**Hotel delivery robot: product brief**

**Who and why**
- Night staff in hotels leave the desk to carry meals, drinks and toiletries to rooms. A self-driving robot with one locked bay takes over these trips.
- Volume: 3,000 a year.

**Carrying**
- 10 kg, and a package 200 wide, 240 deep and 220 mm high.
- Staff enter the room number on the robot. The bay stays locked on the way and without power.
- The bay opens in 3 s, and its closing edge presses a hand with 25 N at most.
- Half a litre spilt in the bay must not reach the electrics.

**Driving**
- 1.2 m/s on the level, 6 hours on a charge.
- Stops from full speed within 0.6 m, including before a stair edge.
- Ramps to 8 degrees; door sills of 10 mm.
- Turns on the spot in a lift.

**Size**
- At most 600 mm wide and 1,050 mm high, and 60 kg empty.

**People around it**
- One blow stops it and takes power off the drives. It then stays put on a ramp.
- One person can push it when it is stopped or switched off.
- Guests lean on the top with 200 N.
- A portrait display of at least 18 inches carries the hotel's advertising.

**Must fit**
- The existing dock: two level contact bars at 86 and 108 mm above the floor, 29.2 V and up to 10 A, with an infrared beacon at 170 mm.
- The hotel's Wi-Fi and lift radio.

**Environment and service**
- Indoors, 10 to 35 °C, on carpet and hard floors.
- The battery is changed with the robot standing on the floor.

---

**What the brief asks of the machine**

I allow 53 kg for the robot. With 10 kg of goods that makes 63 kg, or 618 N. The brief says 8 degrees; I size for 10, where gravity pulls with 618 × sin 10° = 107 N. A stop at 1.8 m/s² after 50 ms takes 0.06 + 1.2²/3.6 = 0.46 m and needs 63 × 1.8 = 113 N of grip.

**Decisions**

1. **A round body with the drive axle through its middle.** It turns within its own circle of about 550 mm. With the axle 150 mm further back, the nose would sweep a radius of over 400 mm. Battery and drives lie low, and the bay's floor is at 595 mm, where a guest reaches it without kneeling.

2. **Sprung drive wheels between four castors.** At the foot of a 10 degree ramp the castors, 162 ahead and 182 behind, bridge the axle by 162 × tan 10° × 182/344 = 15 mm. Rigid wheels would hang there. Each wheel carrier slides on two 12 mm rods, 16 mm up and 18 down.
   - Two springs of 1.77 N/mm, squeezed by 23.5 mm, give 83 N. With the weight of wheel and carrier each wheel bears about 128 N.
   - At friction 0.6 the pair grips with 154 N, enough for the ramp (107 N) or the full stop (113 N), but not for both at once. Ramps are therefore taken at 0.6 m/s.

3. **A leaf spring between the carriers.** Soft springs alone would let the body lean. The 3 mm leaf lets both wheels rise together but resists one rising alone. Its right end is clamped. The left end slides between plastic pads, because the leaf draws in as it bends; clamped at both ends it would pull the carriers together and load their bushes.

4. **Motors in the wheel hubs.** A gear motor beside each wheel would take the battery's room.

| Axis | Needs | Has |
|---|---|---|
| Drive wheel, 10 degrees | 107 × 0.07 / 2 = 3.7 N m | 5 rated, 9 peak |
| Parking brake, each | 3.7 N m | 6 N m, closed by springs |
| Suspension | 15 mm | 16 up, 18 down |
| Hatch on a ramp | about 0.2 N m | 0.95 N m |
| Hatch motor's shaft | 1 N m / 28.6 mm = 35 N of belt pull; 42 N while the hub slips at 1.2 N m | 40 N: missed, as slipping goes just over it and the belt's preload adds to it; a motor with a stronger shaft bearing must be chosen, then tested |

   The guide bushes see an estimated 310 N at peak torque and 490 N when a wheel lifts, against 598 N static rating; this is still to be tested.

5. **A curved door that turns inside the shell.** A hinged door would swing 270 mm into the guest. This one, of radius 184, rides on an upper and a lower link about the body's axis. It turns 95 degrees into the gap beside the bay, about 11 mm inside the waist. Its axis is upright, so on the level its weight asks no torque. A slip hub lets go at 1.2 N m, which is 6.5 N at the door. A sprung bolt through the lower link locks it without power.

6. **The lidar at 305 mm, behind a slit half way round.** On the lid it would look over suitcases. The slit cuts the body in two, so four posts, 82 mm long, carry everything above. The front pair stands 34 mm from the posts overhead, which keeps the bending of the plates low, and is black because it stands in the slit.

7. **Look for stairs ahead.** Two range sensors look down through the slit and meet the floor about 570 mm ahead of the front castors. The driver brakes at 1.8 m/s², so the stop takes 460; at 1.5 m/s² it would take 540 and leave only 30 in hand. Three more look straight down. The bumper strip only reports a touch.

8. **A frame of flat plates and sawn posts.** Base plate (6 mm) and deck (3 mm) are steel; they hold the guide rods. The plates above are aluminium, 5 mm, and 3 under the bay. Covers carry no frame load. Two people will lift the robot by its ears, so steel hangers take 53 × 9.81 / 2 = 260 N a side to the head plate.

9. **Stop and release under one red flap.** The flap lies on the stop button, so a blow on it works. The driver brakes, then two relays in series cut the drives, and the hub brakes close. A second button under the flap lifts the brakes for pushing.

10. **Eight lithium iron phosphate cells in series.** They suit the dock's 29.2 V. Nine tenths of 25.6 V × 24 Ah is 553 Wh, or 6.1 hours at a mean 90 W.

**Making, at 3,000 a year**

- Shells, lid, skirt, ears, door and bay liner: moulded ABS. Thermoformed shells would need every tab and lap bonded on.
- Plates, links, caps and brackets: laser-cut, then drilled, tapped or bent as each needs. Holes that locate rods and the pivot bush are reamed.
- Posts: slotted aluminium profile, sawn and tapped.
- Wheel carriers: milled 6061, both bush seats bored in one set-up.
- Hatch shaft and bearing housing: turned. Guide rods: ground shaft with turned ends.
- Bumper: pressed rubber. Ear and camera windows and top insert: cut acrylic. Dock window: moulded PC.
- Bought: hub servos, castors, ball bushes, battery, driver, computer, lidar, camera, displays, worm motor, lock and sensors.

**Cables**

- One trunk and the lidar's own cable join base and body behind the lidar's field. Where a cable goes through the deck or a plate above it, the hole has a grommet.
- Each wheel lead is tied to its carrier; a free arch of 185 mm to a post takes the 34 mm of travel.
- Leads to the lower shells have plugs or push-on terminals and reach with the shell 120 mm off.

**Assembly and service**

1. Fit posts, castors and rods to the base plate. Slide on the carriers, and tighten the rod feet once the carriers have lined them up.
2. Turn the base over for the leaf. Turn it back for springs, battery and driver.
3. Close it with the deck, which carries lidar and base board.
4. Build the body on the bench round the drive plate. Set it on the gap posts and screw it down from the open sides.
5. Hang the upper back shell, then the front one; fit lid, skirt and lower shells.

For service, two screws free each lower shell, which draws away level. With both off, the battery is unplugged at the back, and once two buffers are unscrewed it slides out forward.

**Check against the brief**

| Target | Verdict |
|---|---|
| 600 wide, 1,050 high | Met: 530 and 954 mm |
| 60 kg | Met by estimate: 53 kg |
| Package | Met: at 200 wide the tray is about 265 deep; 244 high over its rim |
| 10 kg | Met for the bay plate with the load in the middle: about 20 MPa, 1 mm of sag. At the front edge, 108 mm beyond the front supports, to be worked out and tested: the link keeper hangs only 1 mm above the lower link |
| Room entry, locked bay | Met: touch screen; bolt sprung out |
| Bay opens in 3 s, 25 N | Met: 95° at 48°/s is 2 s; 6.5 N |
| Half a litre spilt | Met at rest and on the ramp: the tray is 31 mm deep inside and holds 2.1 litres on the level. Going down 8 degrees, a depth of 19 mm would keep about 0.25 litres, and the gutter holds under 0.2; 31 mm keep 0.25 × (31/19)² = 0.67 litres. Slopping in a hard stop, which tilts the liquid by 10°, to be tested, and the tray's rim raised if it spills |
| 1.2 m/s | Met: 164 rpm on 140 mm wheels; 150 W at 5 N m is 286 rpm |
| 6 hours | 6.1 calculated at 53 kg, but on a guessed 90 W, of which all but the drives can take 25.6 × 2.9 = 74 W; to be tested with the ballast of 1 below, and a larger pack fitted if it falls short |
| Stop in 0.6 m, stairs | 0.46 m calculated, 110 mm inside the sensors' view; to be tested. If power fails on a grippy floor: missed, see 2 below |
| 8 degree ramp, parking | Met by calculation at 10, driven at 0.6 m/s. Worst is the foot, where the springs ease by 15 mm: the wheels bear 147 N and grip with 88 N; with the front castors' 249 N they ask 396 × tan 10° = 70 N |
| 10 mm sill | To be tested, at up to 0.5 m/s; missed from rest, see the weak spots |
| Turning in a lift | Met: within a circle of about 550 mm, swept by the corners of the display's frame |
| Blow stops it; pushing | Met, but one hand must hold the release button, 380 mm up; a dead pack needs both levers under the skirt, and the model has no latch yet to hold them while one person pushes |
| 200 N on top | Straight down: props stand on the head plate, and the bonded screen is to be tested. Leaning sideways: missed, as about 90 N tips the empty robot; see 1 below |
| Display | Met: 20.7 inch |
| Dock | Met: strips at 86 and 108, receiver at 171 mm; it charges with 6 A at 29.2 V |
| Wi-Fi, lift radio | Wi-Fi met by the computer. Lift radio missed: the computer has an aerial for it, but the model has no radio yet; the buyer must name the band and protocol of the lifts |
| 10 to 35 °C | Met for the shells: they grow about 1 mm against the frame, in a 2.5 mm gap that also takes 1.1 mm of scatter. How warm the electrics get at 35 °C has to be worked out |
| Carpet and hard floors | Not shown: friction of 0.6 is assumed on both; it and the castors' drag on carpet have to be measured |
| Battery change | Met: the shell screws sit 125 mm up, and the pack, 150 wide, leaves between posts 260 apart |

**Weak spots**

- A 10 mm sill needs a rolling approach. Pushing the front castors up from rest takes about 190 N, more than the tyres grip. This stays open: the castors of 1 below must be large enough to climb it. At 0.5 m/s the robot carries 7.9 J, and lifting its front takes about 1.8 J.
- The lidar's cap stands 2 mm under the floor plate; I estimate that a 10 mm sill closes this by under 1 mm at 0.5 m/s. At 1.2 m/s it would be about 1.4 mm, and the deck would begin to yield, so sills are taken slowly. One hit at speed by mistake must not bend it, so the deck has to be stiffened beside the lidar. To be tested.
- Without power, the bay opens only after lid and upper front shell are off.
- The door has no seal, only overlap and a gutter below.

**To do next**

The model that follows has neither of these changes yet, and both hold up its release.

1. A steady sideways push of about 90 N at the head tips the empty robot, by estimate. Wheels and castors must stand further out, with ballast between them and more wheel travel: at 60 kg, 200 N asks for 200 × 0.95 / (60 × 9.81) = 0.32 m from the axis to each tipping edge, and castors there bridge the axle by 0.32 × tan 10° / 2 = 28 mm at the foot of a ramp, not 15. That is more than 600 mm of width allows, so the buyer must say whether width or weight may grow. With the ballast and 10 kg of goods the stop needs 70 × 1.8 = 126 N of grip, which the wheel springs must still give after that change.
2. If power fails at full speed on a grippy floor, the empty robot pitches forward before it stops. On the base of 1, with ballast to 60 kg and 10 kg of goods, each hub brake must hold 70 × 9.81 × sin 10° × 0.07 / 2 = 4.2 N m for parking, yet stay below the torque that lifts the empty robot's tail, which has to be worked out; if 6 N m is above that, the brakes must be weaker, which costs margin on ramps.

design.py (build123d, millimetres) builds the pieces and their assembly, and ends with product, the parts list, where each made piece names the folder of its shop programs. Its other words: bodies: what moves as one, the first standing still; joins: how the copies of a body hold; joints: a tree, each at 0 in the pose drawn; stops: copies that meet at the end of a range; couples: gears, screws, belts and cables; followers: pushed along until they touch; rolls: how it runs on the floor; springs: their two ends; order: each copy with the way it comes from, and how far; show: about six seconds of the product at work; along: threaded on before the wire is fixed; carries: the load of its use; yearly: how many are made in a year; spec: the ratings, loads, sizes and flows of such a product; drives: what moves each axis; tools: tool points with their payload; harnesses: wires and cables with their ends, holds and runs, cut to length. Part 1 of 4:

FILE: design.py
"""Hotel delivery robot: a round differential-drive base, one locked bay, and a portrait display on its back.

The origin is on the floor between the drive wheels. The display faces -y; the robot travels toward +y.
Bearings round the body are in degrees from +x, so 90 is the front and -90 the back.
"""
import math
from functools import cache

from build123d import *


UP = (Align.CENTER, Align.CENTER, Align.MIN)
DOWN = (Align.CENTER, Align.CENTER, Align.MAX)
FAR = 300  # a distance from the axis that lies outside the robot
BOND = 0.05  # glue line
CLEAR = {3: 3.4, 4: 4.5, 5: 5.5}  # clearance holes, ISO 273 medium
TAP_DRILL, RUN_OUT, SINK_D, LEAD_IN = {5: 4.2}, 3, 9, 0.5
PILOT = {2.9: 2.3, 4.2: 3.3}  # holes for thread-forming screws

# ---- Skin
BASE_R = 260
PROFILE = [(BASE_R, 20), (BASE_R, 250), (194, 600), (228, 1008)]  # radius and height of foot, hip, waist and head
BLEND = 600  # radius at hip and waist
WALL = 4
DRAFT = 1
SEAM = 0.4
SHELL_Z = 77  # lower edge of the shells, which slide off over the light ring
SPLIT_Z = 305  # lower shells meet upper shells, level with the laser
SLIT_H, SLIT_END_Y = 14, 20
LAP_L, LAP_DEPTHS, REBATE_DEPTH = 3, (2.3, 3.8), 1.7  # shiplap along the side seams
SPLIT_GAP, TONGUE_H = 2.5, 6  # a lap across the back takes 1.1 of scatter in the frame and 25 K of warming
LEDGE_Z = SPLIT_Z - TONGUE_H - SPLIT_GAP
TAB_W, TAB_T, TAB_SEAT, TAB_NOSE, TAB_DRAFT, RELIEF_L = 24, 2.5, 8, 7, 0.7, 60  # tabs that hold the shells to the plates
LID_Z, LID_SLOPE, LID_R, LID_H, LID_WALL, LID_EDGE, LID_DRAFT = 934, 2.5, 222, 8, 3, 4.5, 5
INSERT_INSET, PANE_T = 7, 2
MAGNET_D, MAGNET_H = 8, 3  # four pairs hold the insert over the lid screws
SCOOP_D, SCOOP_DEEP, SCOOP_BEARING, SCOOP_INSET = 28, 4.5, 27, 6  # a fingertip gets under the insert beside a magnet
SCREEN_W, SCREEN_L, SCREEN_Y, SCREEN_RIM, SCREEN_DEEP = 180, 115, 25, 7, 17  # 7 inch touch screen
FRAME_W, FRAME_Z, FRAME_Y, FRAME_CORNER, FRAME_EDGE = 312, 436, -228, 14, 5
WINDOW_W, WINDOW_H, DISPLAY_Z = 259, 459, 692  # the active area of a 20.7 inch panel is 257.6 x 457.9
GLASS_LAP, GLASS_T, TAPE_W, TAPE_T = 10, 3, 9, 1  # foam tape lets shell and glass expand apart
EAR_X, EAR_W, EAR_WALL, EAR_EDGE, EAR_DRAFT = 254, 54, 2.5, 4, 1.5
EAR_Z, EAR_SHOULDER_Z, EAR_RAMP = 772, 875, 48  # underside, start of the ramp, its angle
EAR_WINDOW, EAR_WINDOW_AT, EAR_LIGHT, EAR_LIGHT_AT, PANE_LAP = (22, 58), (233, 815), (24, 32), 24, 3
EAR_SCREW_Y, EAR_SCREW_Z, EAR_BOSS_D, EAR_BORE_L, EAR_LAMP_BEARINGS, EAR_LAMP_Z = -14, (800, 836), 8.6, 22, (-3, -177), 857
HANGER_X, HANGER_Z, HANGER_W, HANGER_T, HANGER_SCREW_X, HANGER_WINDOW = 203.5, 790, 28, 3, 188, 16  # lifted by its ears, the robot hangs on steel: 260 N and 90 MPa a side
SEAT_RIB_T, SEAT_RIB_PITCH, SEAT_RIB_L, EAR_WEB_T = 2, 7.6, 52, 1.2
LAMP_BEARINGS, LAMP_Z, LENS_D, LENS_H, LENS_SPIGOT_D, LENS_WALL, LENS_LIFT = (-29, -151), 635, 34, 6, 22, 2, 0.25
LED_D, LED_T, LEAD_HOLE = 16, 4, 10
EAR_SENSOR, EAR_LEAD_Z = (14, 18, 7), 818
COMB_X, COMB_Y, COMB_Z, COMB_W, COMB_T, COMB_SLOT, COMB_REACH = 148.5, -162, (485, 590, 695, 790), 10, 1.6, 3, 6  # slotted ribs grip the lamps' wires
COVER_Z, COVER_TOP_Z, COVER_W, COVER_TOP_W, COVER_T = 355, 415, 96, 58, 3
HINGE_Z, HINGE_OUT, KNUCKLE_W, KNUCKLE_D, PIN_D, PIN_L, PIN_HOLE, LUG_W = 424, 4, 18, 7, 2, 24, 2.1, 3
COVER_LEAN, COVER_PUSH, COVER_SWING = 7.1, 6.4, 163  # the red cover lies on the stop button, its lower edge 8 off the shell: a blow on it stops the robot
STOP_Z, WELL_W, WELL_H, WELL_CORNER, WELL_Y, WELL_WALL, STOP_HOLE = 380, 70, 44, 18, -211.3, 3, 16.2  # finger and thumb pass beside the head
BUTTON_BEARING, BUTTON_Z, BUTTON_HOLE = -60, 392, 19.2
RELEASE_X, RELEASE_HOLE = 25, 12.2  # the brake release lies beside the stop, under the red cover
DOCK_W, DOCK_H, DOCK_Z, DOCK_T, DOCK_LAP = 138, 32, 171, 2, 5
DOCK_BOSS_X, DOCK_BOSS_Y, BOSS_D = 78, -232, 6.4
SONAR_Z, SONAR_D, SONAR_L, SONAR_HOLE, SONAR_NUT_H = 137, 16, 22, 16.2, 4
CONTACT_Z, CONTACT_L, CONTACT_W, CONTACT_T = (86, 108), 32, 6.3, 0.8  # the strip ends as a 6.3 x 0.8 tab, DIN 46244
CONTACT_BOSS_X, CONTACT_BOSS_Y, CONTACT_TAB_X, CONTACT_TAB_L, CONTACT_HOLE = 23, -246, 31, 11, 3.1
SKIRT_Z, SKIRT_TOP_Z, SKIRT_WALL, RING_R, RING_T, RING_H, RING_ARC = 48, 62, 3, 258, 7, 14, 352  # the light's ends leave a dark gap at the front
SKIRT_INNER_R, CUP_D, CUP_PAD_D = 249, 15, 30
HATCH_W, HATCH_H, HATCH_Z, HATCH_CORNER, SURROUND_W, SURROUND_T, SURROUND_R = 260, 290, 737, 8, 13, 3, 187
PORT_Z, PORT_D, PORT_SEAT_Y, PORT_BORE = 455, 46, 214, 38  # the window is clear, and the black camera fills the bore; each lens sees 96 degrees
BUMPER_TOP_Z, BUMPER_T, BUMPER_END_Y, NOSE_Z, NOSE_W, NOSE_TOP_W = 112, 6, 30, 165, 130, 84
BEAD_H, BEAD_PROUD = 8, 2.5  # a bead all along the contact strip meets a wall first
EDGE_Z, EDGE_H, EDGE_T, EDGE_ARC, EDGE_LEAD_X, EDGE_HOLE = 94, 14, 3, 154, 30, 12  # contact strip behind the bumper

# ---- Frame
BASE_Z, BASE_T, BASE_PLATE_R = 79, 6, 250
DECK_Z, DECK_T, DECK_R = 230, 3, 238
FLOOR_Z, PLATE_T, FLOOR_R = 315, 5, 240
DRIVE_Z, DRIVE_R, DRIVE_BACK_Y = 561, 188, -182
HEAD_Z, HEAD_R, HEAD_BACK_Y = 902, 205, -190
BASE_TOP, DECK_TOP = BASE_Z + BASE_T, DECK_Z + DECK_T
FLOOR_TOP, DRIVE_TOP, HEAD_TOP = FLOOR_Z + PLATE_T, DRIVE_Z + PLATE_T, HEAD_Z + PLATE_T
BASE_POST_L, GAP_POST_L, MID_POST_L, UPRIGHT_L = DECK_Z - BASE_TOP, FLOOR_Z - DECK_TOP, DRIVE_Z - FLOOR_TOP, HEAD_Z - DRIVE_TOP
HOOK_Z, FLOOR_TAB_Z = DECK_Z - TAB_T - 0.5, FLOOR_TOP + SPLIT_GAP
STUD_D, STUD_L, HOOK_HOLE, HOOK_DROP, FORK_MOUTH = 5, 8, 6, 6, 11  # the lower shells slide level between base plate and deck, their forked tabs on to studs
SHELL_SCREW_Z, SHELL_SCREW_BEARINGS = 125, (22, 158, -22, -158)  # two screws hold each, and are reached with the robot on the floor
SHELL_BRACKET_R, SHELL_BRACKET_W, SHELL_BRACKET_FEET = BASE_R - WALL - 0.15, 16, (229, 241)
FLOOR_STUD_L = 12  # the upper shells hang from the head plate; their feet drop over studs and float above the floor plate
POST_W, POST_BORE, POST_CORNER, POST_TAP = 20, 4.2, 1.5, 14  # 20 x 20 profile, slot 5
SLOT_W, SLOT_LIP, SLOT_INNER_W, SLOT_SIDE, SLOT_DEEP = 5, 1.8, 11.5, 3.1, 6.35
WHEEL_WELL, LEG_WELL, CONTACT_WELL, LEAD_WELL = (69, 148), (68, 50), (32, 12), (32, 50)  # cut-outs in the base plate
CONTACT_WELL_X = 26
ACCESS_D, GROMMET_HOLE, GROMMET_BORE = 11, 30, 24
APRON_R, APRON_W, APRON_T, APRON_BACK_Y, APRON_POST_H, APRON_HOLE = 245, 480, 1.5, 32, 60, 54  # floor and back wall of the lidar slit
GAP_POST_HOLE = 29  # the front gap posts pass the apron, however they are turned
APRON_Z, VENT_D, VENT_PITCH, VENT_COUNT, VENT_X = DECK_TOP + APRON_POST_H, 5, 8, 10, 168

# ---- Running gear
WHEEL_X, WHEEL_D, WHEEL_W, HUB_D, HUB_BEARINGS = 205, 140, 45, 112, (-21, 10)  # 5.5 inch hub servo
AXLE_Z, AXLE_D, AXLE_FLAT, AXLE_END_X = WHEEL_D / 2, 16, 6.5, 131
BRAKE_D, BRAKE_T, BRAKE_LEVER, BRAKE_LEVER_TURN = 92, 15, (75, 10, 3), 65  # 2 x 6 N m are 1.6 times what 63 kg ask on 10 degrees
ROD_X, ROD_Y, ROD_D, ROD_TAP, ROD_PILOT_D, ROD_PILOT_L, ROD_SEAT, ROD_EDGE, ROD_WASHER_T = 149, 40, 12, 13, 7.9, 2.5, 8, 0.3, 2
DROOP, BUMP = 18, 16  # foot and crest of a 10 degree ramp each take 15
LEAF_T, LEAF_END = 3, 9  # a leaf between the carriers, 14 N/mm and slack on a level floor, lets them rise together and keeps the body from leaning
SLIDE_REACH, SLIDE_PITCH, SLIDE_IN, SLIDE_OUT = 30, 20, 3.5, 1  # the leaf's left end slides under a longer cap, and draws in as the leaf bends
SLEEVE_D, SLEEVE_L, SLEEVE_HOLE, SLIDE_PAD_T, LEAF_KEEPER_T = 8, 5, 8.5, 0.8, 6  # the keeper is screwed tight on sleeves, and the leaf has 0.4 of play between its pads
SHIM_T = (SLEEVE_L - LEAF_T) / 2
CARRIER_T, CARRIER_W, CARRIER_H, LEG_W, LEG_ROOT, CARRIER_TAP = 28, 110, 73, 42, 7, 13
CAP_PITCH, CAP_EDGE, CAP_T, CAP_CORNER, CLAMP_GAP = (16, 29), 9, 10, 4, 0.3
CAP_L, CAP_W = (pitch + 2 * CAP_EDGE for pitch in CAP_PITCH)
LEAD_TIE_Z, LEAD_TIE_OFF = 140, 7.5  # the motor's lead is tied to a mount on the carrier's inner face
BUSH_D, BUSH_L, BUSH_GAP, BUSH_PLAY, ROD_HOLE = 21, 30, 10, 0.2, 14  # LM12UU in an H7 seat, two on each rod: 310 N at peak torque, of 598
BUSH_SEAT_L = 2 * BUSH_L + BUSH_GAP + BUSH_PLAY
STOP_D, STOP_BORE, REBOUND_H, SPRING_SEAT_T = 19, 11.7, 3, 2.5  # the stops are 90 Shore A
CARRIER_Z = BASE_TOP + REBOUND_H + DROOP
CARRIER_TOP = CARRIER_Z + CARRIER_H
BUSH_Z, SPRING_Z = CARRIER_TOP - BUSH_SEAT_L, CARRIER_TOP + SPRING_SEAT_T
# The wheels bear 257 N together and grip with 154 N at friction 0.6; a 10 degree ramp pulls the loaded robot with 107 N, and 147 N stay on the wheels at its foot.
# On that ramp the tail stays down to 159 N of braking, so the tyres slide before the body dives.
SPRING_D, SPRING_WIRE, SPRING_COILS, SPRING_FREE = 26, 2, 6.5, 72
SPRING_L = DECK_Z - SPRING_Z
BUMP_L = SPRING_L - BUMP
REAR_CASTOR, FRONT_CASTOR = (90, -160), (63, 184)  # the front pair swivels just clear of the skirt and of each other
CASTOR_D, CASTOR_W, CASTOR_TREAD, CASTOR_TRAIL, CASTOR_PLATE, CASTOR_PITCH, CASTOR_SEAT = 65, 54, 18.5, 22, 42, 32, 2

# ---- Bay and hatch
DOOR_R, DOOR_T, DOOR_ARC, DOOR_TAB_W, HATCH_SWING = 184, 3, 96, 11, 95
LINK_Z, UPPER_LINK_Z, LINK_T, LINK_W, LINK_INNER_R, DOOR_SCREW_R = 575, 891, 3, 24, 167, 174
LINK_BEARING, LINK_END = 90 - HATCH_SWING / 2, 129
BAY_POST_H, BAY_PLATE_W, BAY_PLATE_T, BAY_R = 20, 276, 3, 178
BAY_PLATE_Z = DRIVE_TOP + BAY_POST_H
LINER_Z = BAY_PLATE_Z + BAY_PLATE_T
LINER_W, LINER_H, LINER_BACK_Y, LINER_WALL, LINER_CORNER, LINER_EDGE, LINER_SCREW_Z = 258, 284, -145, 3, 50, 8, (615, 845)
TRAY_W, TRAY_BACK_Y, TRAY_R, TRAY_H, TRAY_WALL, TRAY_CORNERS, TRAY_DRAFT = 248, -139, 173.5, 34, 3, (45, 15), 3  # it covers the floor and holds 2.1 litres, or 0.67 going down 8 degrees
LIP_R, LIP_H = TRAY_R + 1, 8  # the lip keeps the tray in, and dams the liner's floor
GUTTER_R, GUTTER_ARC, GUTTER_H, GUTTER_WALL, GUTTER_TAB_W, DRIP_R, DRIP_ARC = (163, 198), 84, 22, 2, 14, 168, 80  # under the door's slot
BEARING_BORE, BEARING_D, BEARING_W, BEARING_SEAT = 10, 22, 6, 21.99  # 6900-2RS in an M7 seat
HOUSING_D, HOUSING_H, HOUSING_PILOT_D, HOUSING_PILOT_H, HOUSING_HOLE, HOUSING_PCD = 52, 14, 28, 2, 19, 42
SHAFT_END_D, SHAFT_FLAT, SHAFT_FLAT_L, SHAFT_NECK_D, SHAFT_COLLAR_D, SHAFT_COLLAR_H = 8, 0.5, 8, 13, 20, 8
SPIGOT_D, SPIGOT_FLATS, SPIGOT_H, SPIGOT_TAP, SPIGOT_PLAY, WASHER_T = 10, 8, 2.8, 13, 0.1, 1
MOTOR_Z, BELT_W, SPACER_L = 520, 9, 4
PULLEY_D, PULLEY_L, PULLEY_HUB_D, PULLEY_HUB_L, PULLEY_RIM, SLIP_HUB_L, SET_SCREW_L = 61, 20.2, 33, 7.5, 1.2, 8, 10
BEARING_Z = DRIVE_Z - 2 * BEARING_W
PULLEY_Z = BEARING_Z - SPACER_L - PULLEY_L
SHAFT_Z = PULLEY_Z - SLIP_HUB_L
BELT_PITCH, BELT_TEETH, PULLEY_TEETH = 3, 135, 60  # HTD 3M; 1 N m pulls 35 N, and the motor's shaft bears 40
MOTOR_Y = (PULLEY_TEETH - BELT_TEETH) * BELT_PITCH / 2
MOTOR_TURN = 48  # the set screws face the open side of the bracket
BELT_BACK, BELT_LAND, TOOTH_IN, TOOTH_R = 0.8, 0.38, 0.68, 0.85  # from the pitch line
MOTOR_SHAFT_D, MOTOR_BUSH_HOLE, MOTOR_TAGS, TENSION_SLOT = 6, 11, (-70.5, 8, -12.5), 4
MOTOR_HOLES = [(x, y) for x in (-25, 8) for y in (-9, 9)]
BRACKET_T, MOTOR_BRACKET_X, MOTOR_BRACKET_W, FLANGE_L = 2, (-38, 38), 56, 20
PIVOT_D, PIVOT_L, PIVOT_BUSH_D, PIVOT_HOLE, BUSH_FLANGE_T, BUSH_PRESS = 6, 16, 8, 5.1, 1, 0.05
SENSOR_R, SENSOR_D, SENSOR_L, SENSOR_GAP, BUFFER_R, BUFFER_D, BUFFER_H = 100, 8, 30, 1, 60, 10, 15
SENSOR_LAP = 3  # the spoke passes a sensor's middle 1.7 degrees before its stop, when the door already laps the frame
LOCK_R, LOCK_D, LOCK_L, LOCK_THREAD, LOCK_FLATS, LOCK_NOSE_L = 168, 26, 45, 14, 12.5, 10
BOLT_D, BOLT_OUT, BOLT_STROKE, BOLT_PLAY, BOLT_BEVEL, BOLT_LAND = 8, 8, 7, 1.5, 35, 1  # the closing link rides over the bevel
TAIL_D, TAIL_L, TAIL_COLLAR_D, TAIL_COLLAR_H = 4, 8, 12, 2  # without power the collar is pulled down by hand, once lid and upper front shell are unscrewed
KEEPER_R, KEEPER_H = 156, 7  # it leaves the lower link 1 of lift beside the bolt, which stands 4 in it

# ---- Electrics
BATTERY, BATTERY_Y, STRAP_Y, STRAP_W, STRAP_SPAN = (150, 230, 110), 55, (-40, 110), 26, 155
PAD, PAD_SQUEEZED = (130, 25, 5), 3.5  # foam under each strap
DRIVER, DRIVER_PITCH, DRIVER_Y = (150, 97, 31), (164, 70), -127
COMPUTER, COMPUTER_PITCH, COMPUTER_Y = (150, 110, 48), (164, 80), 80
FOOT_T = 2.5  # fixing flanges of the bought units
LIDAR_Y, LIDAR_W, LIDAR_H, LIDAR_PITCH = 180, 60, 80, (70, 44)
CAMERA_Y, CAMERA_W, CAMERA_T, CAMERA_PITCH, CAMERA_BRACKET_W, CAMERA_FOOT_Y = 186, 42, 24, 20, 50, 156
PANEL, PANEL_Y, CASE, VESA = (282, 13, 482), -219, (220, 27, 170), 100  # 20.7 inch module, VESA 100
VESA_HOLES = [DISPLAY_Z + s * VESA / 2 - DRIVE_TOP for s in (-1, 1)]  # along the rear uprights
DROP, DROP_PITCH, DROP_LENS_D, RECEIVER = (14, 14, 10), 22, 8, (120, 20, 10)
# Two drop sensors look down through the lidar slit and meet the floor 570 ahead of the castors; from 1.2 m/s, 50 ms and 1.8 m/s2 take 460.
# They report range every 5 of travel: it jumps by twice the depth of a step, and grows by 2.5 a reading over the crest of a 10 degree ramp. Ramps are taken at 0.6 m/s.
BEAM_DIP, BEAM_BEARING, BEAM_HEADING, BEAM_R, BEAM_RUN, BEAM_NOTCH, DROP_BRACKET_W, DROP_FOOT = 30, 64, 76, 248, 50, (14, 12), 32, (-23, 9)
SPEAKER_AT, SPEAKER_HOLE, SPEAKER_PITCH, SPEAKER_FLANGE = (178, -40), 48, 42, 0.8
FAN_AT, FAN_W, FAN_T, FAN_HOLE, FAN_PITCH, FAN_HUB = (-178, -40), 60, 15, 57, 50, 29
STOP_TRAVEL, BUTTON_TRAVEL, RELEASE_TRAVEL, NUT_PANEL = 4, 2.5, 1.5, 2
RELEASE_D, RELEASE_NUT_H, RELEASE_TAGS = 12, 2, [(x, 0, -21) for x in (-2.5, 2.5)]
STOP_TAGS = [(x, y, -34) for x in (-4.4, 4.4) for y in (-6.7, 6.7)]
BUTTON_TAGS = [(x, 0, -37) for x in (-4.75, 4.75)]
SPEAKER_TAGS = [(x, -23.2, -19.5) for x in (-3, 3)]
BOARD_T, BOARD_LIFT, BOARD_MARGIN, BOARD_HOLE, BOARD_CORNER = 1.6, 10, 5, 3.2, 3
BASE_BOARD, BASE_BOARD_Y = (160, 110), -35
BODY_BOARD, BODY_BOARD_Y = (130, 80), -85
RIGHT, LEFT, FRONT, BACK, ABOVE, BELOW = (1, 0, 0), (-1, 0, 0), (0, 1, 0), (0, -1, 0), (0, 0, 1), (0, 0, -1)
MOUTHS = {  # width, height and depth of the socket for each plug
    "XT60": (16, 8.6, 8), "USB-A": (12.5, 5.1, 12), "USB-C": (8.4, 2.6, 6.5), "HDMI": (14, 4.6, 9), "barrel": (6, 6, 9.5), "Micro-Fit 2x2": (7.3, 7.3, 6),
    "Mini-Fit 2x6": (26.8, 10, 10), "JST XH 3": (10.2, 6, 5), "JST XH 6": (17.7, 6, 5), "JST PH 2": (6.2, 4.8, 4.5), "JST PH 3": (8.2, 4.8, 4.5), "JST PH 4": (10.2, 4.8, 4.5),
    "JST ZH 2": (4.8, 3.7, 3), "JST ZH 3": (6.3, 3.7, 3)}
SOCKETS = {  # on each bought unit: plug, mouth, way out, row of pins
    "Battery": {"power": ("XT60", (-45, -BATTERY[1] / 2, 80), BACK, RIGHT), "bus": ("JST XH 3", (-10, -BATTERY[1] / 2, 55), BACK, RIGHT)},
    "Servo driver": {"right": ("Mini-Fit 2x6", (58, 15, DRIVER[2]), ABOVE, FRONT), "left": ("Mini-Fit 2x6", (-58, 15, DRIVER[2]), ABOVE, FRONT),
                     "power": ("XT60", (28, -14, DRIVER[2]), ABOVE, RIGHT), "bus": ("JST XH 6", (52, -22, DRIVER[2]), ABOVE, RIGHT),
                     "bus out": ("JST XH 3", (-10, -22, DRIVER[2]), ABOVE, RIGHT)},
    "Computer": {"power": ("Micro-Fit 2x2", (-45, -COMPUTER[1] / 2, 28), BACK, RIGHT), "touch": ("USB-C", (-5, -COMPUTER[1] / 2, 28), BACK, RIGHT),
                 "display": ("HDMI", (25, -COMPUTER[1] / 2, 28), BACK, RIGHT), "audio": ("JST PH 2", (60, -COMPUTER[1] / 2, 15), BACK, RIGHT),
                 "lidar": ("USB-A", (COMPUTER[0] / 2, -30, 30), RIGHT, FRONT), "camera": ("USB-A", (55, COMPUTER[1] / 2, 22), FRONT, RIGHT)},
    "Lidar": {"data": ("USB-C", (0, -LIDAR_W / 2, 10), BACK, RIGHT)},
    "Depth camera": {"data": ("USB-C", (0, -CAMERA_W / 2, CAMERA_T / 2), BACK, RIGHT)},
    "Display case": {"video": ("HDMI", (80, 13, -CASE[2] / 2), BELOW, RIGHT), "power": ("barrel", (-80, 13, -CASE[2] / 2), BELOW, RIGHT)},
    "Touch screen": {"data": ("USB-C", (0, SCREEN_RIM - SCREEN_L / 2, -10), BACK, RIGHT)},
    "Drop sensor": {"data": ("JST PH 3", (0, 0, DROP[2]), ABOVE, RIGHT)},
    "Sonar": {"data": ("JST PH 4", (0, 0, -SONAR_L), BELOW, RIGHT)},
    "Dock receiver": {"data": ("JST PH 3", (-30, 0, RECEIVER[2]), ABOVE, RIGHT)},
    "LED disc": {"power": ("JST ZH 2", (0, 0, 0), BELOW, FRONT)},
    "Ear sensor": {"data": ("JST ZH 3", (0, 0, -EAR_SENSOR[2]), BELOW, FRONT)},
}
TRUNK_NETS = "SUPPLY SYS STOP_A CANH GND RELEASE STOP_B CANL"
HEADERS = {  # on each board: plug, place from the board's middle, turn, nets from pin 1 on
    "Base board": {
        "J1": ("XT60", (-50, -39.4), 90, "GND BAT"),
        "J2": ("XT60", (30, -39.4), 90, "GND DRIVE"),
        "J3": ("XT30", (-32, -40.5), 90, "GND CHARGE"),
        "J4": ("JST XH 6", (50, -45), 0, "CANH CANL GND STOP_A STOP_B RELEASE"),
        "J5": ("JST PH 10", (64, -34), 0, "+5VS REAR_TRIG REAR_ECHO GND +5VS DOCK GND +5VS DROP_TAIL GND"),
        "J6": ("JST PH 9", (72, 30), 90, "+5VS FRONT_TRIG FRONT_ECHO GND BUMP GND +5VS DROP_RIGHT GND"),
        "J7": ("JST PH 3", (-72, 30), 90, "+5VS DROP_LEFT GND"),
        "J8": ("JST PH 2", (-66, -38), 0, "RING+ RING-"),
        "J9": ("Micro-Fit 2x4", (-71.5, -20), 90, TRUNK_NETS)},
    "Body board": {
        "J1": ("Micro-Fit 2x4", (-57, 19), 90, TRUNK_NETS),
        "J2": ("Micro-Fit 2x2", (-42, 32), 0, "PC CANH GND CANL"),
        "J3": ("JST VH 2", (-44, -32), 0, "DISPLAY GND"),
        "J4": ("JST XH 8", (38, 31), 0, "KEY GND SYS STOP_A SYS STOP_B STANDBY RELEASE"),
        "J5": ("JST XH 12", (58, 12), 90, "HATCH_A HATCH_B +12VF SHUT GND +12VF OPEN GND +12VF LOCK BOLT GND"),
        "J6": ("JST PH 10", (58, -18), 90, "+12VF LAMP +12VF EAR +12VF AFT_RIGHT GND +12VF FORE_RIGHT GND"),
        "J7": ("JST PH 10", (-58, -18), 90, "+12VF LAMP +12VF EAR +12VF AFT_LEFT GND +12VF FORE_LEFT GND"),
        "J8": ("JST XH 2", (-58, 0), 90, "+12VF GND"),
        "J9": ("JST PH 3", (10, 33), 0, "+12VF AHEAD_RIGHT GND"),
        "J10": ("JST PH 3", (-22, 33), 0, "+12VF AHEAD_LEFT GND")},
}


def polar(radius, bearing):
    return radius * math.cos(math.radians(bearing)), radius * math.sin(math.radians(bearing))


def pair(x, y):
    return [(-x, y), (x, y)]


def grid(pitch_x, pitch_y, centre=(0, 0)):
    return [(centre[0] + i * pitch_x / 2, centre[1] + j * pitch_y / 2) for j in (-1, 1) for i in (-1, 1)]


def behind(points):
    """The same points on the back half."""
    return [(-x, -y) for x, y in points]


def tan(degrees):
    return math.tan(math.radians(degrees))


# ---- Patterns in plan
CASTORS = pair(*REAR_CASTOR) + pair(*FRONT_CASTOR)
CASTOR_SCREWS = [p for c in CASTORS for p in grid(CASTOR_PITCH, CASTOR_PITCH, c)]
RODS = grid(2 * ROD_X, 2 * ROD_Y)
BASE_POSTS = grid(280, 230)
GAP_POSTS = pair(170, -140) + pair(150, 70)  # the front pair carries the floor plate close to the mid posts, just outside the laser's field
MID_POSTS = grid(240, 170)
UPRIGHT_Y = PANEL_Y + PANEL[1] + CASE[1] + POST_W / 2
UPRIGHTS = pair(VESA / 2, UPRIGHT_Y) + pair(150, 0)
BAY_POSTS = pair(90, -100) + pair(128, 70)
SKIRT_SCREWS = [polar(236, a) for a in (30, 90, 150)]
FOOT_TABS, DECK_TABS = ([polar(radius, a) for a in (65, 115)] for radius in (236, 229))
SHELL_BRACKET_SCREWS = [polar(radius, a) for a in SHELL_SCREW_BEARINGS for radius in SHELL_BRACKET_FEET]
HANGER_SCREWS = pair(HANGER_SCREW_X, EAR_SCREW_Y)
FLOOR_TABS = [polar(226, a) for a in (25, 52, 128, 155)]
HEAD_TABS = [polar(196, a) for a in (28, 152, 90)]
BACK_HEAD_TABS = behind(HEAD_TABS[:2])
LID_CUPS, LID_PROPS, LID_MAGNETS = grid(250, 230), grid(100, 140, (0, SCREEN_Y)), pair(165, 85) + pair(110, -185)
DOOR_TABS = [polar(DOOR_SCREW_R, a) for a in (55, 90, 125)]
HOUSING_SCREWS = [polar(HOUSING_PCD / 2, a) for a in (30, 150, 270)]
DOOR_SENSORS = pair(*polar(SENSOR_R, LINK_BEARING - math.degrees(math.asin((LINK_W / 2 - SENSOR_LAP) / SENSOR_R))))
BUFFERS = pair(*polar(BUFFER_R, LINK_BEARING - math.degrees(math.asin((LINK_W + BUFFER_D) / 2 / BUFFER_R))))
LOCK_AT, KEEPER_AT = polar(LOCK_R, LINK_BEARING), polar(KEEPER_R, LINK_BEARING)
GUTTER_SCREWS = [polar(155, a) for a in (65, 115)]
APRON_POSTS = pair(195, 70) + pair(95, 185)
MOTOR_FEET = [(x, y) for x in (MOTOR_BRACKET_X[0] - 12, MOTOR_BRACKET_X[1] + 12) for y in (-20, 20)]
CAMERA_FEET = pair(16, CAMERA_FOOT_Y)
STRAP_X = BATTERY[0] / 2 + 15
STRAP_SCREWS = [p for y in STRAP_Y for p in pair(STRAP_X, y)]
BATTERY_BUFFERS = grid(64, BATTERY[1] + BUFFER_D, (0, BATTERY_Y))  # with the front pair unscrewed, the pack slides out forward under its straps
DRIVER_SCREWS = grid(*DRIVER_PITCH, (0, DRIVER_Y))
COMPUTER_SCREWS = grid(*COMPUTER_PITCH, (0, COMPUTER_Y))
LIDAR_SCREWS = grid(*LIDAR_PITCH, (0, LIDAR_Y))
FAN_SCREWS, SPEAKER_SCREWS = grid(FAN_PITCH, FAN_PITCH, FAN_AT), grid(SPEAKER_PITCH, SPEAKER_PITCH, SPEAKER_AT)
DROPS = pair(136, 190) + [(20, -222)]  # straight down, 28 and 40 outside the castors: for moving off at 0.2 m/s, turning on the spot and backing on to the dock
BEAM_FEET = [Location((*polar(BEAM_R, 90 + s * (BEAM_BEARING - 90)), 0), (0, 0, 90 + s * (BEAM_HEADING - 90))) * Pos(-BEAM_RUN, 0) for s in (1, -1)]
DROP_FEET = [(DROP_FOOT[0], s * DROP_FOOT[1]) for s in (-1, 1)]
DROP_BRACKET_SCREWS = [tuple((foot * Pos(*p)).position)[:2] for foot in BEAM_FEET for p in DROP_FEET]
DROP_SCREWS = [(x + s * DROP_PITCH / 2, y) for x, y in DROPS for s in (-1, 1)]
BASE_BOARD_POSTS = grid(*(v - 2 * BOARD_MARGIN for v in BASE_BOARD), (0, BASE_BOARD_Y)) + [(0, BASE_BOARD_Y + s * (BASE_BOARD[1] / 2 - BOARD_MARGIN)) for s in (-1, 1)]
BODY_BOARD_POSTS = grid(*(v - 2 * BOARD_MARGIN for v in BODY_BOARD), (0, BODY_BOARD_Y))
DECK_GROMMETS = pair(112, 30) + pair(40, -130)
FLOOR_GROMMETS = [(-95, -15), (135, 5)]
TIE_MOUNTS = [(-78, -122, 0), (-2, -128, 0), (-33, -168, 90)]  # under the deck: x, y, turn
RING_TIE = (-20, -190)  # under the base plate: it holds the light ring's lead off the edge of its well
RISER = (0, -160)  # the touch screen's cable climbs here


# ======== Bodies that the covers are cut from

LID_PLANE = Plane(Location((0, 0, LID_Z), (-LID_SLOPE, 0, 0)))


@cache
def outline(depth=0):
    """Half of the body's side view, depth under the skin."""
    corners = [(r - depth, z) for r, z in PROFILE]
    with BuildSketch() as half:
        with BuildLine():
            FilletPolyline(*corners, radius=BLEND)
            Polyline(corners[-1], (0, corners[-1][1]), (0, corners[0][1]), corners[0])
        make_face()
    return half.sketch


@cache
def skin(depth=0):
    with BuildPart() as body:
        with BuildSketch(Plane.XZ):
            add(outline(depth))
        revolve(axis=Axis.Z)
    return body.part


@cache
def radius_at(z):
    return max(v.X for v in outline().face().split(Plane.XZ.offset(-z)).vertices() if abs(v.Y - z) < 0.001)


def on_skin(bearing, z, depth=0):
    """A plane on the skin: z points outward, x lies level."""
    lean = (radius_at(z - 1) - radius_at(z + 1)) / 2
    return Plane((*polar(radius_at(z), bearing), z), (*polar(1, bearing + 90), 0), (*polar(1, bearing), lean)).offset(-depth)


def facing(way, x, y, z):
    """A plane whose z points to the front (1) or the back (-1), and whose y points up."""
    return Plane((x, y, z), (-way, 0, 0), (0, way, 0))


def tunnel(width, height, corner, z, y0, y1, draft=0):
    """A rounded block along y, of these sizes at y0, that widens toward y1."""
    grow = abs(y1 - y0) * tan(draft)
    with BuildPart() as block:
        with BuildSketch(facing(1 if y0 > y1 else -1, 0, y1, z)):
            RectangleRounded(width + 2 * grow, height + 2 * grow, corner + grow)
        extrude(amount=abs(y1 - y0), taper=draft)
    return block.part


def peg(plane, diameter, length, draft=0):
    """A round post from the plane along its z, which widens by the draft."""
    with BuildPart(plane) as post:
        if draft:
            Cone(diameter / 2, diameter / 2 + length * tan(draft), length, align=UP)
        else:
            Cylinder(diameter / 2, length, align=UP)
    return post.part


def half_space(way, z0, z1, y=0):
    """All in front of y (1) or behind it (-1), between two heights."""
    with BuildPart() as room:
        with Locations((0, y + way * FAR, z0)):
            Box(3 * FAR, 2 * FAR, z1 - z0, align=UP)
    return room.part


def seam_strip(depths, y0, y1, z0, z1):
    """Strips up both side seams, between two depths under the skin."""
    with BuildPart() as strips:
        with BuildSketch(Plane.XZ.offset(-y1)):
            add(outline(depths[0]))
            add(outline(depths[1]), mode=Mode.SUBTRACT)
            with Locations((0, (z0 + z1) / 2)):
                Rectangle(2 * FAR, z1 - z0, mode=Mode.INTERSECT)
        extrude(amount=y1 - y0, dir=(0, -1, 0))
        mirror(about=Plane.YZ)
    return strips.part


def rebate(z0, z1):
    return seam_strip((REBATE_DEPTH, 2 * WALL), -1, LAP_L + SEAM, z0, z1)


def back_band(depths, z0, z1, y=0):
    """A band round the back, between two depths under the skin."""
    with BuildPart() as band:
        add(skin(depths[0]))
        add(skin(depths[1]), mode=Mode.SUBTRACT)
        add(half_space(-1, z0, z1, y), mode=Mode.INTERSECT)
    return band.part


def tabs(points, z, flat=TAB_SEAT):
    """Level tabs that reach along y from each screw or stud to the wall: a flat seat, then a root with draft."""
    with BuildPart() as ears:
        for x, y in points:
            with BuildSketch(facing(1 if y > 0 else -1, x, y, z + TAB_T / 2).offset(flat / 2)) as section:
                Rectangle(TAB_W, TAB_T)
            seat = extrude(section.sketch, amount=-flat)
            extrude(seat.faces().sort_by(Axis.Y)[0 if y > 0 else -1], amount=TAB_NOSE - flat / 2, taper=3)
            extrude(section.sketch, amount=100, taper=-TAB_DRAFT)
        add(skin(WALL - 0.5), mode=Mode.INTERSECT)
    return ears.part


def tab_holes(points, z, diameter=CLEAR[4]):
    return [peg(Plane((x, y, z - 1)), diameter, TAB_T + 2) for x, y in points]


def tab_forks(points, z):
    """Slots with a flared mouth, from the nose of each tab to its stud."""
    half = HOOK_HOLE / 2
    right = [(FORK_MOUTH / 2, -TAB_NOSE - 1), (half + HOOK_HOLE * tan(DRAFT), -half), (half, half)]
    with BuildPart() as slots:
        with BuildSketch(Plane.XY.offset(z - 1)):
            with Locations(*[Location((x, y, 0), (0, 0, 0 if y > 0 else 180)) for x, y in points]):
                Polygon(*right, *((-x, y) for x, y in reversed(right)), align=None)
        extrude(amount=TAB_T + 2)
    return slots.part


@cache
def display_housing(depth=0):
    height = PROFILE[-1][1] - FRAME_Z
    with BuildPart() as housing:
        add(tunnel(FRAME_W - 2 * depth, height - 2 * depth, FRAME_CORNER - depth, FRAME_Z + height / 2, FRAME_Y + depth, -90, DRAFT))
        fillet(housing.faces().sort_by(Axis.Y)[0].edges(), FRAME_EDGE - depth)
    return housing.part


def stop_well(depth=0):
    return tunnel(WELL_W + 2 * depth, WELL_H + 2 * depth, WELL_CORNER + depth, STOP_Z, WELL_Y + depth, -FAR, DRAFT)


def hatch_way(depth=0):
    return tunnel(HATCH_W + 2 * depth, HATCH_H + 2 * depth - 2, HATCH_CORNER + depth, HATCH_Z, 110, FAR, DRAFT)


def camera_port(depth=0):
    return peg(facing(1, 0, PORT_SEAT_Y - depth, PORT_Z), PORT_D + SEAM + 2 * depth, 90, 2)


HINGE_Y = -radius_at(HINGE_Z) - HINGE_OUT
HINGE = Plane((0, HINGE_Y, HINGE_Z), (0, 1, 0), (1, 0, 0))
EAR_SCREWS = [Plane((s * (radius_at(z) - WALL - 1), EAR_SCREW_Y, z), z_dir=(-s, 0, 0)) for s in (1, -1) for z in EAR_SCREW_Z]
EAR_LAMPS = [on_skin(bearing, EAR_LAMP_Z) for bearing in EAR_LAMP_BEARINGS]
EAR_LEADS = [on_skin(bearing, EAR_LEAD_Z) for bearing in EAR_LAMP_BEARINGS]
SHELL_SCREWS = [on_skin(bearing, SHELL_SCREW_Z) for bearing in SHELL_SCREW_BEARINGS]
LAMPS = [on_skin(bearing, LAMP_Z) for bearing in LAMP_BEARINGS]
BUTTON = on_skin(BUTTON_BEARING, BUTTON_Z)
STOP, RELEASE = facing(-1, 0, WELL_Y, STOP_Z), facing(-1, RELEASE_X, WELL_Y, STOP_Z)
CONTACT_SCREWS = [facing(1, x, CONTACT_BOSS_Y, z) for z in CONTACT_Z for x in (-CONTACT_BOSS_X, CONTACT_BOSS_X)]
DOCK_SCREWS = [facing(1, x, DOCK_BOSS_Y, DOCK_Z) for x in (-DOCK_BOSS_X, DOCK_BOSS_X)]


# ======== Covers. With drilled=False a function gives the moulding before its cross holes.

def make_upper_back_shell(drilled=True):
    with BuildPart() as well:
        add(stop_well(WELL_WALL))
        add(skin(WALL / 2), mode=Mode.INTERSECT)
    with BuildPart() as pads:  # a rib above and below each ear screw seats the hanger
        with BuildSketch(Plane.YZ.offset(HANGER_X)):
            with Locations(*[(-1 - SEAT_RIB_L / 2, z + s * SEAT_RIB_PITCH / 2) for z in EAR_SCREW_Z for s in (-1, 1)]):
                Trapezoid(SEAT_RIB_T + 2 * SEAT_RIB_L * tan(TAB_DRAFT), SEAT_RIB_L, 90 - TAB_DRAFT, rotation=-90)
        extrude(amount=2 * WALL)
        add(skin(WALL - 0.1), mode=Mode.INTERSECT)
        mirror(about=Plane.YZ)
    with BuildPart() as lugs:  # hinge of the stop cover
        with BuildSketch(HINGE.offset(KNUCKLE_W / 2 + SEAM), HINGE.offset(-KNUCKLE_W / 2 - SEAM - LUG_W)):
            Circle(KNUCKLE_D / 2)
            Polygon((0, -KNUCKLE_D / 2), (8, -KNUCKLE_D / 2 - 1), (8, KNUCKLE_D / 2 + 1), (0, KNUCKLE_D / 2), align=None)
        extrude(amount=LUG_W)
        add(skin(WALL / 2), mode=Mode.SUBTRACT)
    with BuildPart() as combs:
        for z in COMB_Z:
            with BuildSketch(facing(-1, COMB_X + 1, COMB_Y + COMB_REACH, z)):
                Rectangle(COMB_W, COMB_T)
            extrude(amount=COMB_Y + COMB_REACH - FRAME_Y - WALL + 0.5, taper=-TAB_DRAFT)
            with BuildSketch(Plane.XY.offset(z)):
                with Locations((COMB_X, COMB_Y + COMB_REACH)):
                    Trapezoid(COMB_SLOT + 0.2, COMB_REACH + COMB_SLOT / 2, 90 - DRAFT, rotation=180, align=(Align.CENTER, Align.MIN))
            extrude(amount=COMB_T, both=True, mode=Mode.SUBTRACT)
        add(display_housing(WALL - 0.5), mode=Mode.INTERSECT)
        mirror(about=Plane.YZ)
    with BuildPart() as shell:
        add([skin(), display_housing()])
        add([skin(WALL), display_housing(WALL)], mode=Mode.SUBTRACT)
        add(half_space(-1, SPLIT_Z, LID_Z + 30), mode=Mode.INTERSECT)
        split(bisect_by=LID_PLANE, keep=Keep.BOTTOM)
        add(tunnel(WINDOW_W, WINDOW_H, 2, DISPLAY_Z, FRAME_Y + WALL + 1, FRAME_Y - 1, 3), mode=Mode.SUBTRACT)
        add([well.part, pads.part, lugs.part, combs.part])
        add(stop_well(), mode=Mode.SUBTRACT)
        add(seam_strip(LAP_DEPTHS, -0.5, LAP_L, SPLIT_Z + 2, LID_Z - 2))
        add(back_band(LAP_DEPTHS, SPLIT_Z - TONGUE_H, SPLIT_Z + 0.5))
        add(tabs(behind(FLOOR_TABS), FLOOR_TAB_Z, flat=1))
        add(tabs(BACK_HEAD_TABS, HEAD_TOP))
        if drilled:
            add(tab_holes(behind(FLOOR_TABS), FLOOR_TAB_Z, HOOK_HOLE) + tab_holes(BACK_HEAD_TABS, HEAD_TOP), mode=Mode.SUBTRACT)
            holes = [(STOP, STOP_HOLE), (RELEASE, RELEASE_HOLE), (BUTTON, BUTTON_HOLE), *((p, LENS_SPIGOT_D + 0.2) for p in LAMPS), *((p, CLEAR[4]) for p in EAR_SCREWS), *((p, LEAD_HOLE) for p in EAR_LAMPS + EAR_LEADS)]
            add([peg(plane.offset(-2 * WALL), d, 4 * WALL) for plane, d in holes], mode=Mode.SUBTRACT)
            add(peg(HINGE.offset(-PIN_L), PIN_HOLE, 2 * PIN_L), mode=Mode.SUBTRACT)
    return shell.part


def lidar_slit():
    with BuildPart() as slit:
        with Locations((0, SLIT_END_Y + FAR / 2, SPLIT_Z)):
            Box(2 * FAR, FAR, SLIT_H)
        fillet(slit.edges().filter_by(Axis.X).group_by(Axis.Y)[0], 5)
    return slit.part


def make_upper_front_shell(drilled=True):
    with BuildPart() as port:
        add(camera_port(SURROUND_T))
        add(skin(WALL / 2), mode=Mode.INTERSECT)
    with BuildPart() as shell:
        add(skin())
        add(skin(WALL), mode=Mode.SUBTRACT)
        add(half_space(1, SPLIT_Z, LID_Z + 30, SEAM), mode=Mode.INTERSECT)
        split(bisect_by=LID_PLANE, keep=Keep.BOTTOM)
        add(port.part)
        add([lidar_slit(), hatch_way(SURROUND_T + 0.3), camera_port(), rebate(SPLIT_Z - 1, LID_Z + 1)], mode=Mode.SUBTRACT)
        add(peg(facing(1, 0, PORT_SEAT_Y - SURROUND_T - 1, PORT_Z), PORT_BORE, SURROUND_T + 2), mode=Mode.SUBTRACT)
        add(tabs(FLOOR_TABS, FLOOR_TAB_Z, flat=1))
        add(tabs(HEAD_TABS, HEAD_TOP))
        if drilled:
            add(tab_holes(FLOOR_TABS, FLOOR_TAB_Z, HOOK_HOLE) + tab_holes(HEAD_TABS, HEAD_TOP), mode=Mode.SUBTRACT)
    return shell.part

def lower_shell(way, drilled):
    """What the front (1) and the back (-1) lower shell share. They are the service covers: with its two screws out, each draws away level."""
    low, high, fixings = (FOOT_TABS, DECK_TABS, SHELL_SCREWS[:2]) if way > 0 else (behind(FOOT_TABS), behind(DECK_TABS), SHELL_SCREWS[2:])
    with BuildPart() as shell:
        add(skin())
        add(skin(WALL), mode=Mode.SUBTRACT)
        add(half_space(way, SHELL_Z, SPLIT_Z - SPLIT_GAP, SEAM if way > 0 else 0), mode=Mode.INTERSECT)
        add(tabs(low, BASE_TOP))
        add(tabs(high, HOOK_Z, flat=1))
        add([tab_forks(low, BASE_TOP), tab_forks(high, HOOK_Z)], mode=Mode.SUBTRACT)
        if drilled:
            add([peg(seat.offset(-2 * WALL), CLEAR[5], 4 * WALL) for seat in fixings], mode=Mode.SUBTRACT)
            add(peg(on_skin(90 * way, SONAR_Z, 2 * WALL), SONAR_HOLE, 4 * WALL), mode=Mode.SUBTRACT)
    return shell.part


def contact_slots():
    return [tunnel(CONTACT_L + 1.5, CONTACT_W + 1, 1, z, CONTACT_BOSS_Y - 6, -FAR, DRAFT) for z in CONTACT_Z]


def make_lower_back_shell(drilled=True):
    with BuildPart() as recess:
        add(tunnel(DOCK_W + SEAM, DOCK_H + SEAM, 3, DOCK_Z, -200, -FAR))
        add(skin(DOCK_T), mode=Mode.SUBTRACT)
    with BuildPart() as bosses:
        add([peg(facing(-1, *seat.origin), BOSS_D, 30, DRAFT) for seat in CONTACT_SCREWS + DOCK_SCREWS])
        add(skin(WALL - 0.5), mode=Mode.INTERSECT)
    with BuildPart() as shell:
        add(lower_shell(-1, drilled))
        add(back_band((REBATE_DEPTH, 2 * WALL), LEDGE_Z, SPLIT_Z, 1), mode=Mode.SUBTRACT)
        add(seam_strip(LAP_DEPTHS, -0.5, LAP_L, SHELL_Z + 2, LEDGE_Z - 2))
        add(bosses.part)
        add(recess.part, mode=Mode.SUBTRACT)
        add(tunnel(DOCK_W - 2 * DOCK_LAP, DOCK_H - 2 * DOCK_LAP, 2, DOCK_Z, -200, -FAR), mode=Mode.SUBTRACT)
        add(contact_slots(), mode=Mode.SUBTRACT)
        for seats, deep in ((CONTACT_SCREWS, 10), (DOCK_SCREWS, 12)):
            add([peg(seat.offset(-deep), PILOT[2.9], deep) for seat in seats], mode=Mode.SUBTRACT)
    return shell.part


def make_lower_front_shell(drilled=True):
    with BuildPart() as shell:
        add(lower_shell(1, drilled))
        add([lidar_slit(), rebate(SHELL_Z - 1, SPLIT_Z + 1)], mode=Mode.SUBTRACT)
        add(peg(facing(1, EDGE_LEAD_X, BASE_R - 15, EDGE_Z), EDGE_HOLE, 20), mode=Mode.SUBTRACT)
    return shell.part


def make_hatch_surround():
    with BuildPart() as reveal:
        add(hatch_way(SURROUND_T))
        Cylinder(SURROUND_R, LID_Z, align=UP, mode=Mode.SUBTRACT)
    with BuildPart() as frame:
        add(hatch_way(SURROUND_W))
        add(skin(-BOND), mode=Mode.SUBTRACT)
        add(reveal.part)
        add(skin(-SURROUND_T), mode=Mode.INTERSECT)
        add(hatch_way(), mode=Mode.SUBTRACT)
    return frame.part


MAGNET_SEATS = [Plane(LID_PLANE.location * Pos(x, y, LID_H - 2 * (MAGNET_H + BOND))) for x, y in LID_MAGNETS]


def lid_outline(inset):
    """The head in plan: round, with the top of the display frame."""
    with BuildSketch() as plan:
        Circle(LID_R - inset)
        Rectangle(FRAME_W + 2 - 2 * inset, -FRAME_Y - inset, align=(Align.CENTER, Align.MAX))
        fillet(plan.vertices().group_by(Axis.Y)[1], 4 + inset)
        fillet(plan.vertices().group_by(Axis.Y)[0], max(FRAME_EDGE + 2 - inset, 3))
    return plan.sketch


def lid_body(depth=0):
    with BuildPart() as body:
        with BuildSketch(LID_PLANE.offset(SEAM)):
            add(lid_outline(depth))
        extrude(amount=LID_H - SEAM - depth, taper=LID_DRAFT)
        fillet(body.faces().sort_by(Axis(LID_PLANE.origin, LID_PLANE.z_dir))[-1].edges(), LID_EDGE - depth)
    return body.part


def lid_cups(depth=0):
    """Under the top insert: screw wells and props round the screen, which stand on the head plate, and pockets for the magnets."""
    wells = [peg(Plane((x, y, HEAD_TOP + depth)), CUP_D - 2 * depth, 80, DRAFT) for x, y in LID_CUPS + LID_PROPS]
    return wells + [peg(seat.offset(depth - TAB_T), MAGNET_D + 0.2 + 2 * (TAB_T - depth), 12, LID_SLOPE + DRAFT) for seat in MAGNET_SEATS]


def lid_scoop(depth=0):
    floor = Plane(LID_PLANE.location * Pos(*polar(LID_R - SCOOP_INSET, SCOOP_BEARING), LID_H - SCOOP_DEEP - TAB_T + depth))
    return peg(floor, SCOOP_D + 2 * (TAB_T - depth), 12, 10)


def make_lid():
    with BuildPart() as scoop:
        add(lid_scoop())
        add(lid_body(1), mode=Mode.INTERSECT)
    with BuildPart() as cups:
        add(lid_cups())
        split(bisect_by=LID_PLANE.offset(LID_H - 1), keep=Keep.BOTTOM)
    with BuildPart() as lid:
        add(lid_body())
        add(lid_body(LID_WALL), mode=Mode.SUBTRACT)
        add([cups.part, scoop.part])
        add([lid_scoop(TAB_T), *lid_cups(TAB_T), *tab_holes(LID_CUPS, HEAD_TOP)], mode=Mode.SUBTRACT)
        with BuildSketch(LID_PLANE):
            with Locations((0, SCREEN_Y)):
                RectangleRounded(SCREEN_W - 2 * SCREEN_RIM + 1, SCREEN_L - 2 * SCREEN_RIM + 1, 2)
        extrude(amount=2 * LID_H, mode=Mode.SUBTRACT)
    return lid.part


def make_top_insert():
    with BuildPart() as insert:
        with BuildSketch():
            add(lid_outline(INSERT_INSET))
            with Locations((0, SCREEN_Y)):
                RectangleRounded(SCREEN_W + 2, SCREEN_L + 2, 7, mode=Mode.SUBTRACT)
        extrude(amount=PANE_T)
    return insert.part


EAR_RAMP_PLANE = Plane((EAR_X, 0, EAR_SHOULDER_Z), (-1, 0, tan(EAR_RAMP)), (tan(EAR_RAMP), 0, 1))
EAR_LIGHT_PLANE = Plane(EAR_RAMP_PLANE.location * Pos(EAR_LIGHT_AT, 0, 0))
EAR_WINDOW_PLANES = [Plane((EAR_WINDOW_AT[0], s * (EAR_W / 2 + (EAR_X - EAR_WINDOW_AT[0]) * tan(EAR_DRAFT)), EAR_WINDOW_AT[1]), (1, -s * tan(EAR_DRAFT), 0), (tan(EAR_DRAFT), s, 0)) for s in (-1, 1)]


@cache
def ear_body(depth=0):
    reach, height = 60, 200
    with BuildPart() as body:
        with BuildSketch(Plane.YZ.offset(EAR_X - reach)):
            with Locations((0, EAR_Z + depth - reach * tan(EAR_DRAFT))):
                Rectangle(EAR_W + 2 * reach * tan(EAR_DRAFT) - 2 * depth, height, align=(Align.CENTER, Align.MIN))
        extrude(amount=reach - depth, taper=EAR_DRAFT)
        split(bisect_by=EAR_RAMP_PLANE.offset(-depth), keep=Keep.BOTTOM)
        fillet(body.edges().filter_by(lambda e: e.center().X > EAR_X - reach + 1), EAR_EDGE - depth)
    return body.part


@cache
def ear_seat():
    """What the ear lies on: the back shell, and the path of the front shell as it slides home."""
    with BuildPart() as seat:
        add(skin())
        with BuildSketch(Plane.XZ):
            add(outline(-SEAM))
        extrude(amount=EAR_W + 30, dir=(0, 1, 0))
    return seat.part


def make_right_ear():
    root = radius_at(EAR_Z) - 2
    with BuildPart() as web:  # leads a lifting hand's load from the underside into the lower boss
        with BuildSketch(Plane.YZ.offset(root)):
            with Locations((EAR_SCREW_Y, EAR_Z)):
                Rectangle(EAR_WEB_T, EAR_SCREW_Z[0] - EAR_Z, align=(Align.CENTER, Align.MIN))
        extrude(amount=EAR_X - root, taper=-0.6)
        add(ear_body(EAR_WALL - 0.5), mode=Mode.INTERSECT)
    with BuildPart() as ear:
        add(ear_body())
        add(ear_body(EAR_WALL), mode=Mode.SUBTRACT)
        add(web.part)
        for z in EAR_SCREW_Z:
            foot = Plane((radius_at(z) - 2, EAR_SCREW_Y, z), z_dir=(1, 0, 0))
            add(peg(foot, EAR_BOSS_D, EAR_X - 1 - foot.origin.X, 0.6))
            add(peg(foot, CLEAR[5], EAR_BORE_L, -DRAFT), mode=Mode.SUBTRACT)
            add(peg(foot.offset(EAR_BORE_L), PILOT[4.2] + 0.1, EAR_X - EAR_WALL - EAR_BORE_L - foot.origin.X, -0.6), mode=Mode.SUBTRACT)
        add(ear_seat(), mode=Mode.SUBTRACT)
        with BuildSketch(*[plane.offset(-EAR_WALL) for plane in EAR_WINDOW_PLANES]):
            RectangleRounded(*EAR_WINDOW, 3)
        extrude(amount=EAR_WALL + 1, dir=(0, 1, 0), both=True, mode=Mode.SUBTRACT)
        with BuildSketch(EAR_LIGHT_PLANE):
            RectangleRounded(*EAR_LIGHT, 3)
        extrude(amount=2 * EAR_WALL, dir=(1, 0, 0), both=True, mode=Mode.SUBTRACT)
    return ear.part


def make_left_ear():
    with BuildPart() as ear:
        add(make_right_ear())
        mirror(about=Plane.YZ, mode=Mode.REPLACE)
    return ear.part


def pane(window):
    with BuildPart() as sheet:
        with BuildSketch():
            RectangleRounded(window[0] + 2 * PANE_LAP, window[1] + 2 * PANE_LAP, 3)
        extrude(amount=PANE_T)
    return sheet.part


def make_ear_window():
    return pane(EAR_WINDOW)


def make_ear_pane():
    return pane(EAR_LIGHT)


def make_camera_window():
    with BuildPart() as window:
        Cylinder(PORT_D / 2, PANE_T, align=UP)
    return window.part


def make_lamp_lens():
    """A dome on a spigot; the LED disc is glued to the step inside."""
    rim, spigot, seat = LENS_D / 2, LENS_SPIGOT_D / 2, LED_D / 2 + 0.5
    with BuildPart() as lens:
        with BuildSketch(Plane.XZ):
            with BuildLine():
                Polyline((0, LENS_H), (0, LENS_H - LENS_WALL), (seat - 2.5, LENS_H - LENS_WALL - 0.5), (seat - 2, 0.5), (seat - 0.2, 0.5), (seat, -3), (spigot, -3), (spigot, 0), (rim, 0), (rim - 0.1, 1.5))
                TangentArc((0, LENS_H), (rim - 0.1, 1.5), tangent=(1, 0))
            make_face()
        revolve(axis=Axis.Z)
    return lens.part


def make_stop_cover():
    with BuildPart() as cover:
        with BuildSketch(Plane.XZ) as shape:
            right = [(COVER_W / 2, COVER_Z), (COVER_TOP_W / 2, COVER_TOP_Z), (KNUCKLE_W / 2, COVER_TOP_Z), (KNUCKLE_W / 2, HINGE_Z)]
            Polygon(*right, *((-x, z) for x, z in reversed(right)), align=None)
            fillet(shape.vertices().filter_by(lambda v: v.Y < HINGE_Z - 1), 3)
        extrude(amount=FAR)
        add(skin(-COVER_T), mode=Mode.INTERSECT)
        add(skin(-BOND), mode=Mode.SUBTRACT)
        with BuildSketch(HINGE):  # relief, so that the neck swings clear of the shell
            Polygon((2, 1), (2, -9), (6, -9), (6, 1), align=None)
        extrude(amount=KNUCKLE_W, both=True, mode=Mode.SUBTRACT)
        add(peg(HINGE.offset(-KNUCKLE_W / 2), KNUCKLE_D, KNUCKLE_W))
        add(peg(HINGE.offset(-KNUCKLE_W / 2), PIN_D + 0.2, KNUCKLE_W), mode=Mode.SUBTRACT)
    return cover.part


def make_dock_window():
    with BuildPart() as window:
        add(tunnel(DOCK_W, DOCK_H, 3, DOCK_Z, -200, -FAR))
        add(skin(), mode=Mode.INTERSECT)
        add(skin(DOCK_T - BOND), mode=Mode.SUBTRACT)
    return window.part


def skirt_cups(depth=0):
    return [peg(Plane((x, y, BASE_Z - depth), z_dir=(0, 0, -1)), CUP_D - 2 * depth, BASE_Z - SKIRT_TOP_Z + 1 + depth, DRAFT) for x, y in SKIRT_SCREWS]


def make_skirt():
    """Half of the ring under the light. It hangs on the base plate, and stays on for service."""
    under = SKIRT_TOP_Z - SKIRT_WALL
    with BuildPart() as skirt:
        with BuildSketch(Plane.XZ) as cut:
            Polygon((BASE_R - SKIRT_WALL, SKIRT_Z), (BASE_R, SKIRT_Z), (BASE_R - 0.3, SKIRT_TOP_Z), (SKIRT_INNER_R, SKIRT_TOP_Z), (SKIRT_INNER_R, under), (BASE_R - SKIRT_WALL - 0.3, under), align=None)
            fillet(cut.vertices().filter_by(lambda v: v.X > SKIRT_INNER_R + 1 and v.Y > SKIRT_Z + 1), 1.5)
        revolve(axis=Axis.Z, revolution_arc=180)
        split(bisect_by=Plane.XZ.offset(-SEAM / 2), keep=Keep.BOTTOM)
        add([peg(Plane((x, y, under)), CUP_PAD_D, SKIRT_WALL) for x, y in SKIRT_SCREWS])
        add(skirt_cups())
        add(skirt_cups(TAB_T) + tab_holes(SKIRT_SCREWS, BASE_Z - TAB_T), mode=Mode.SUBTRACT)
    return skirt.part
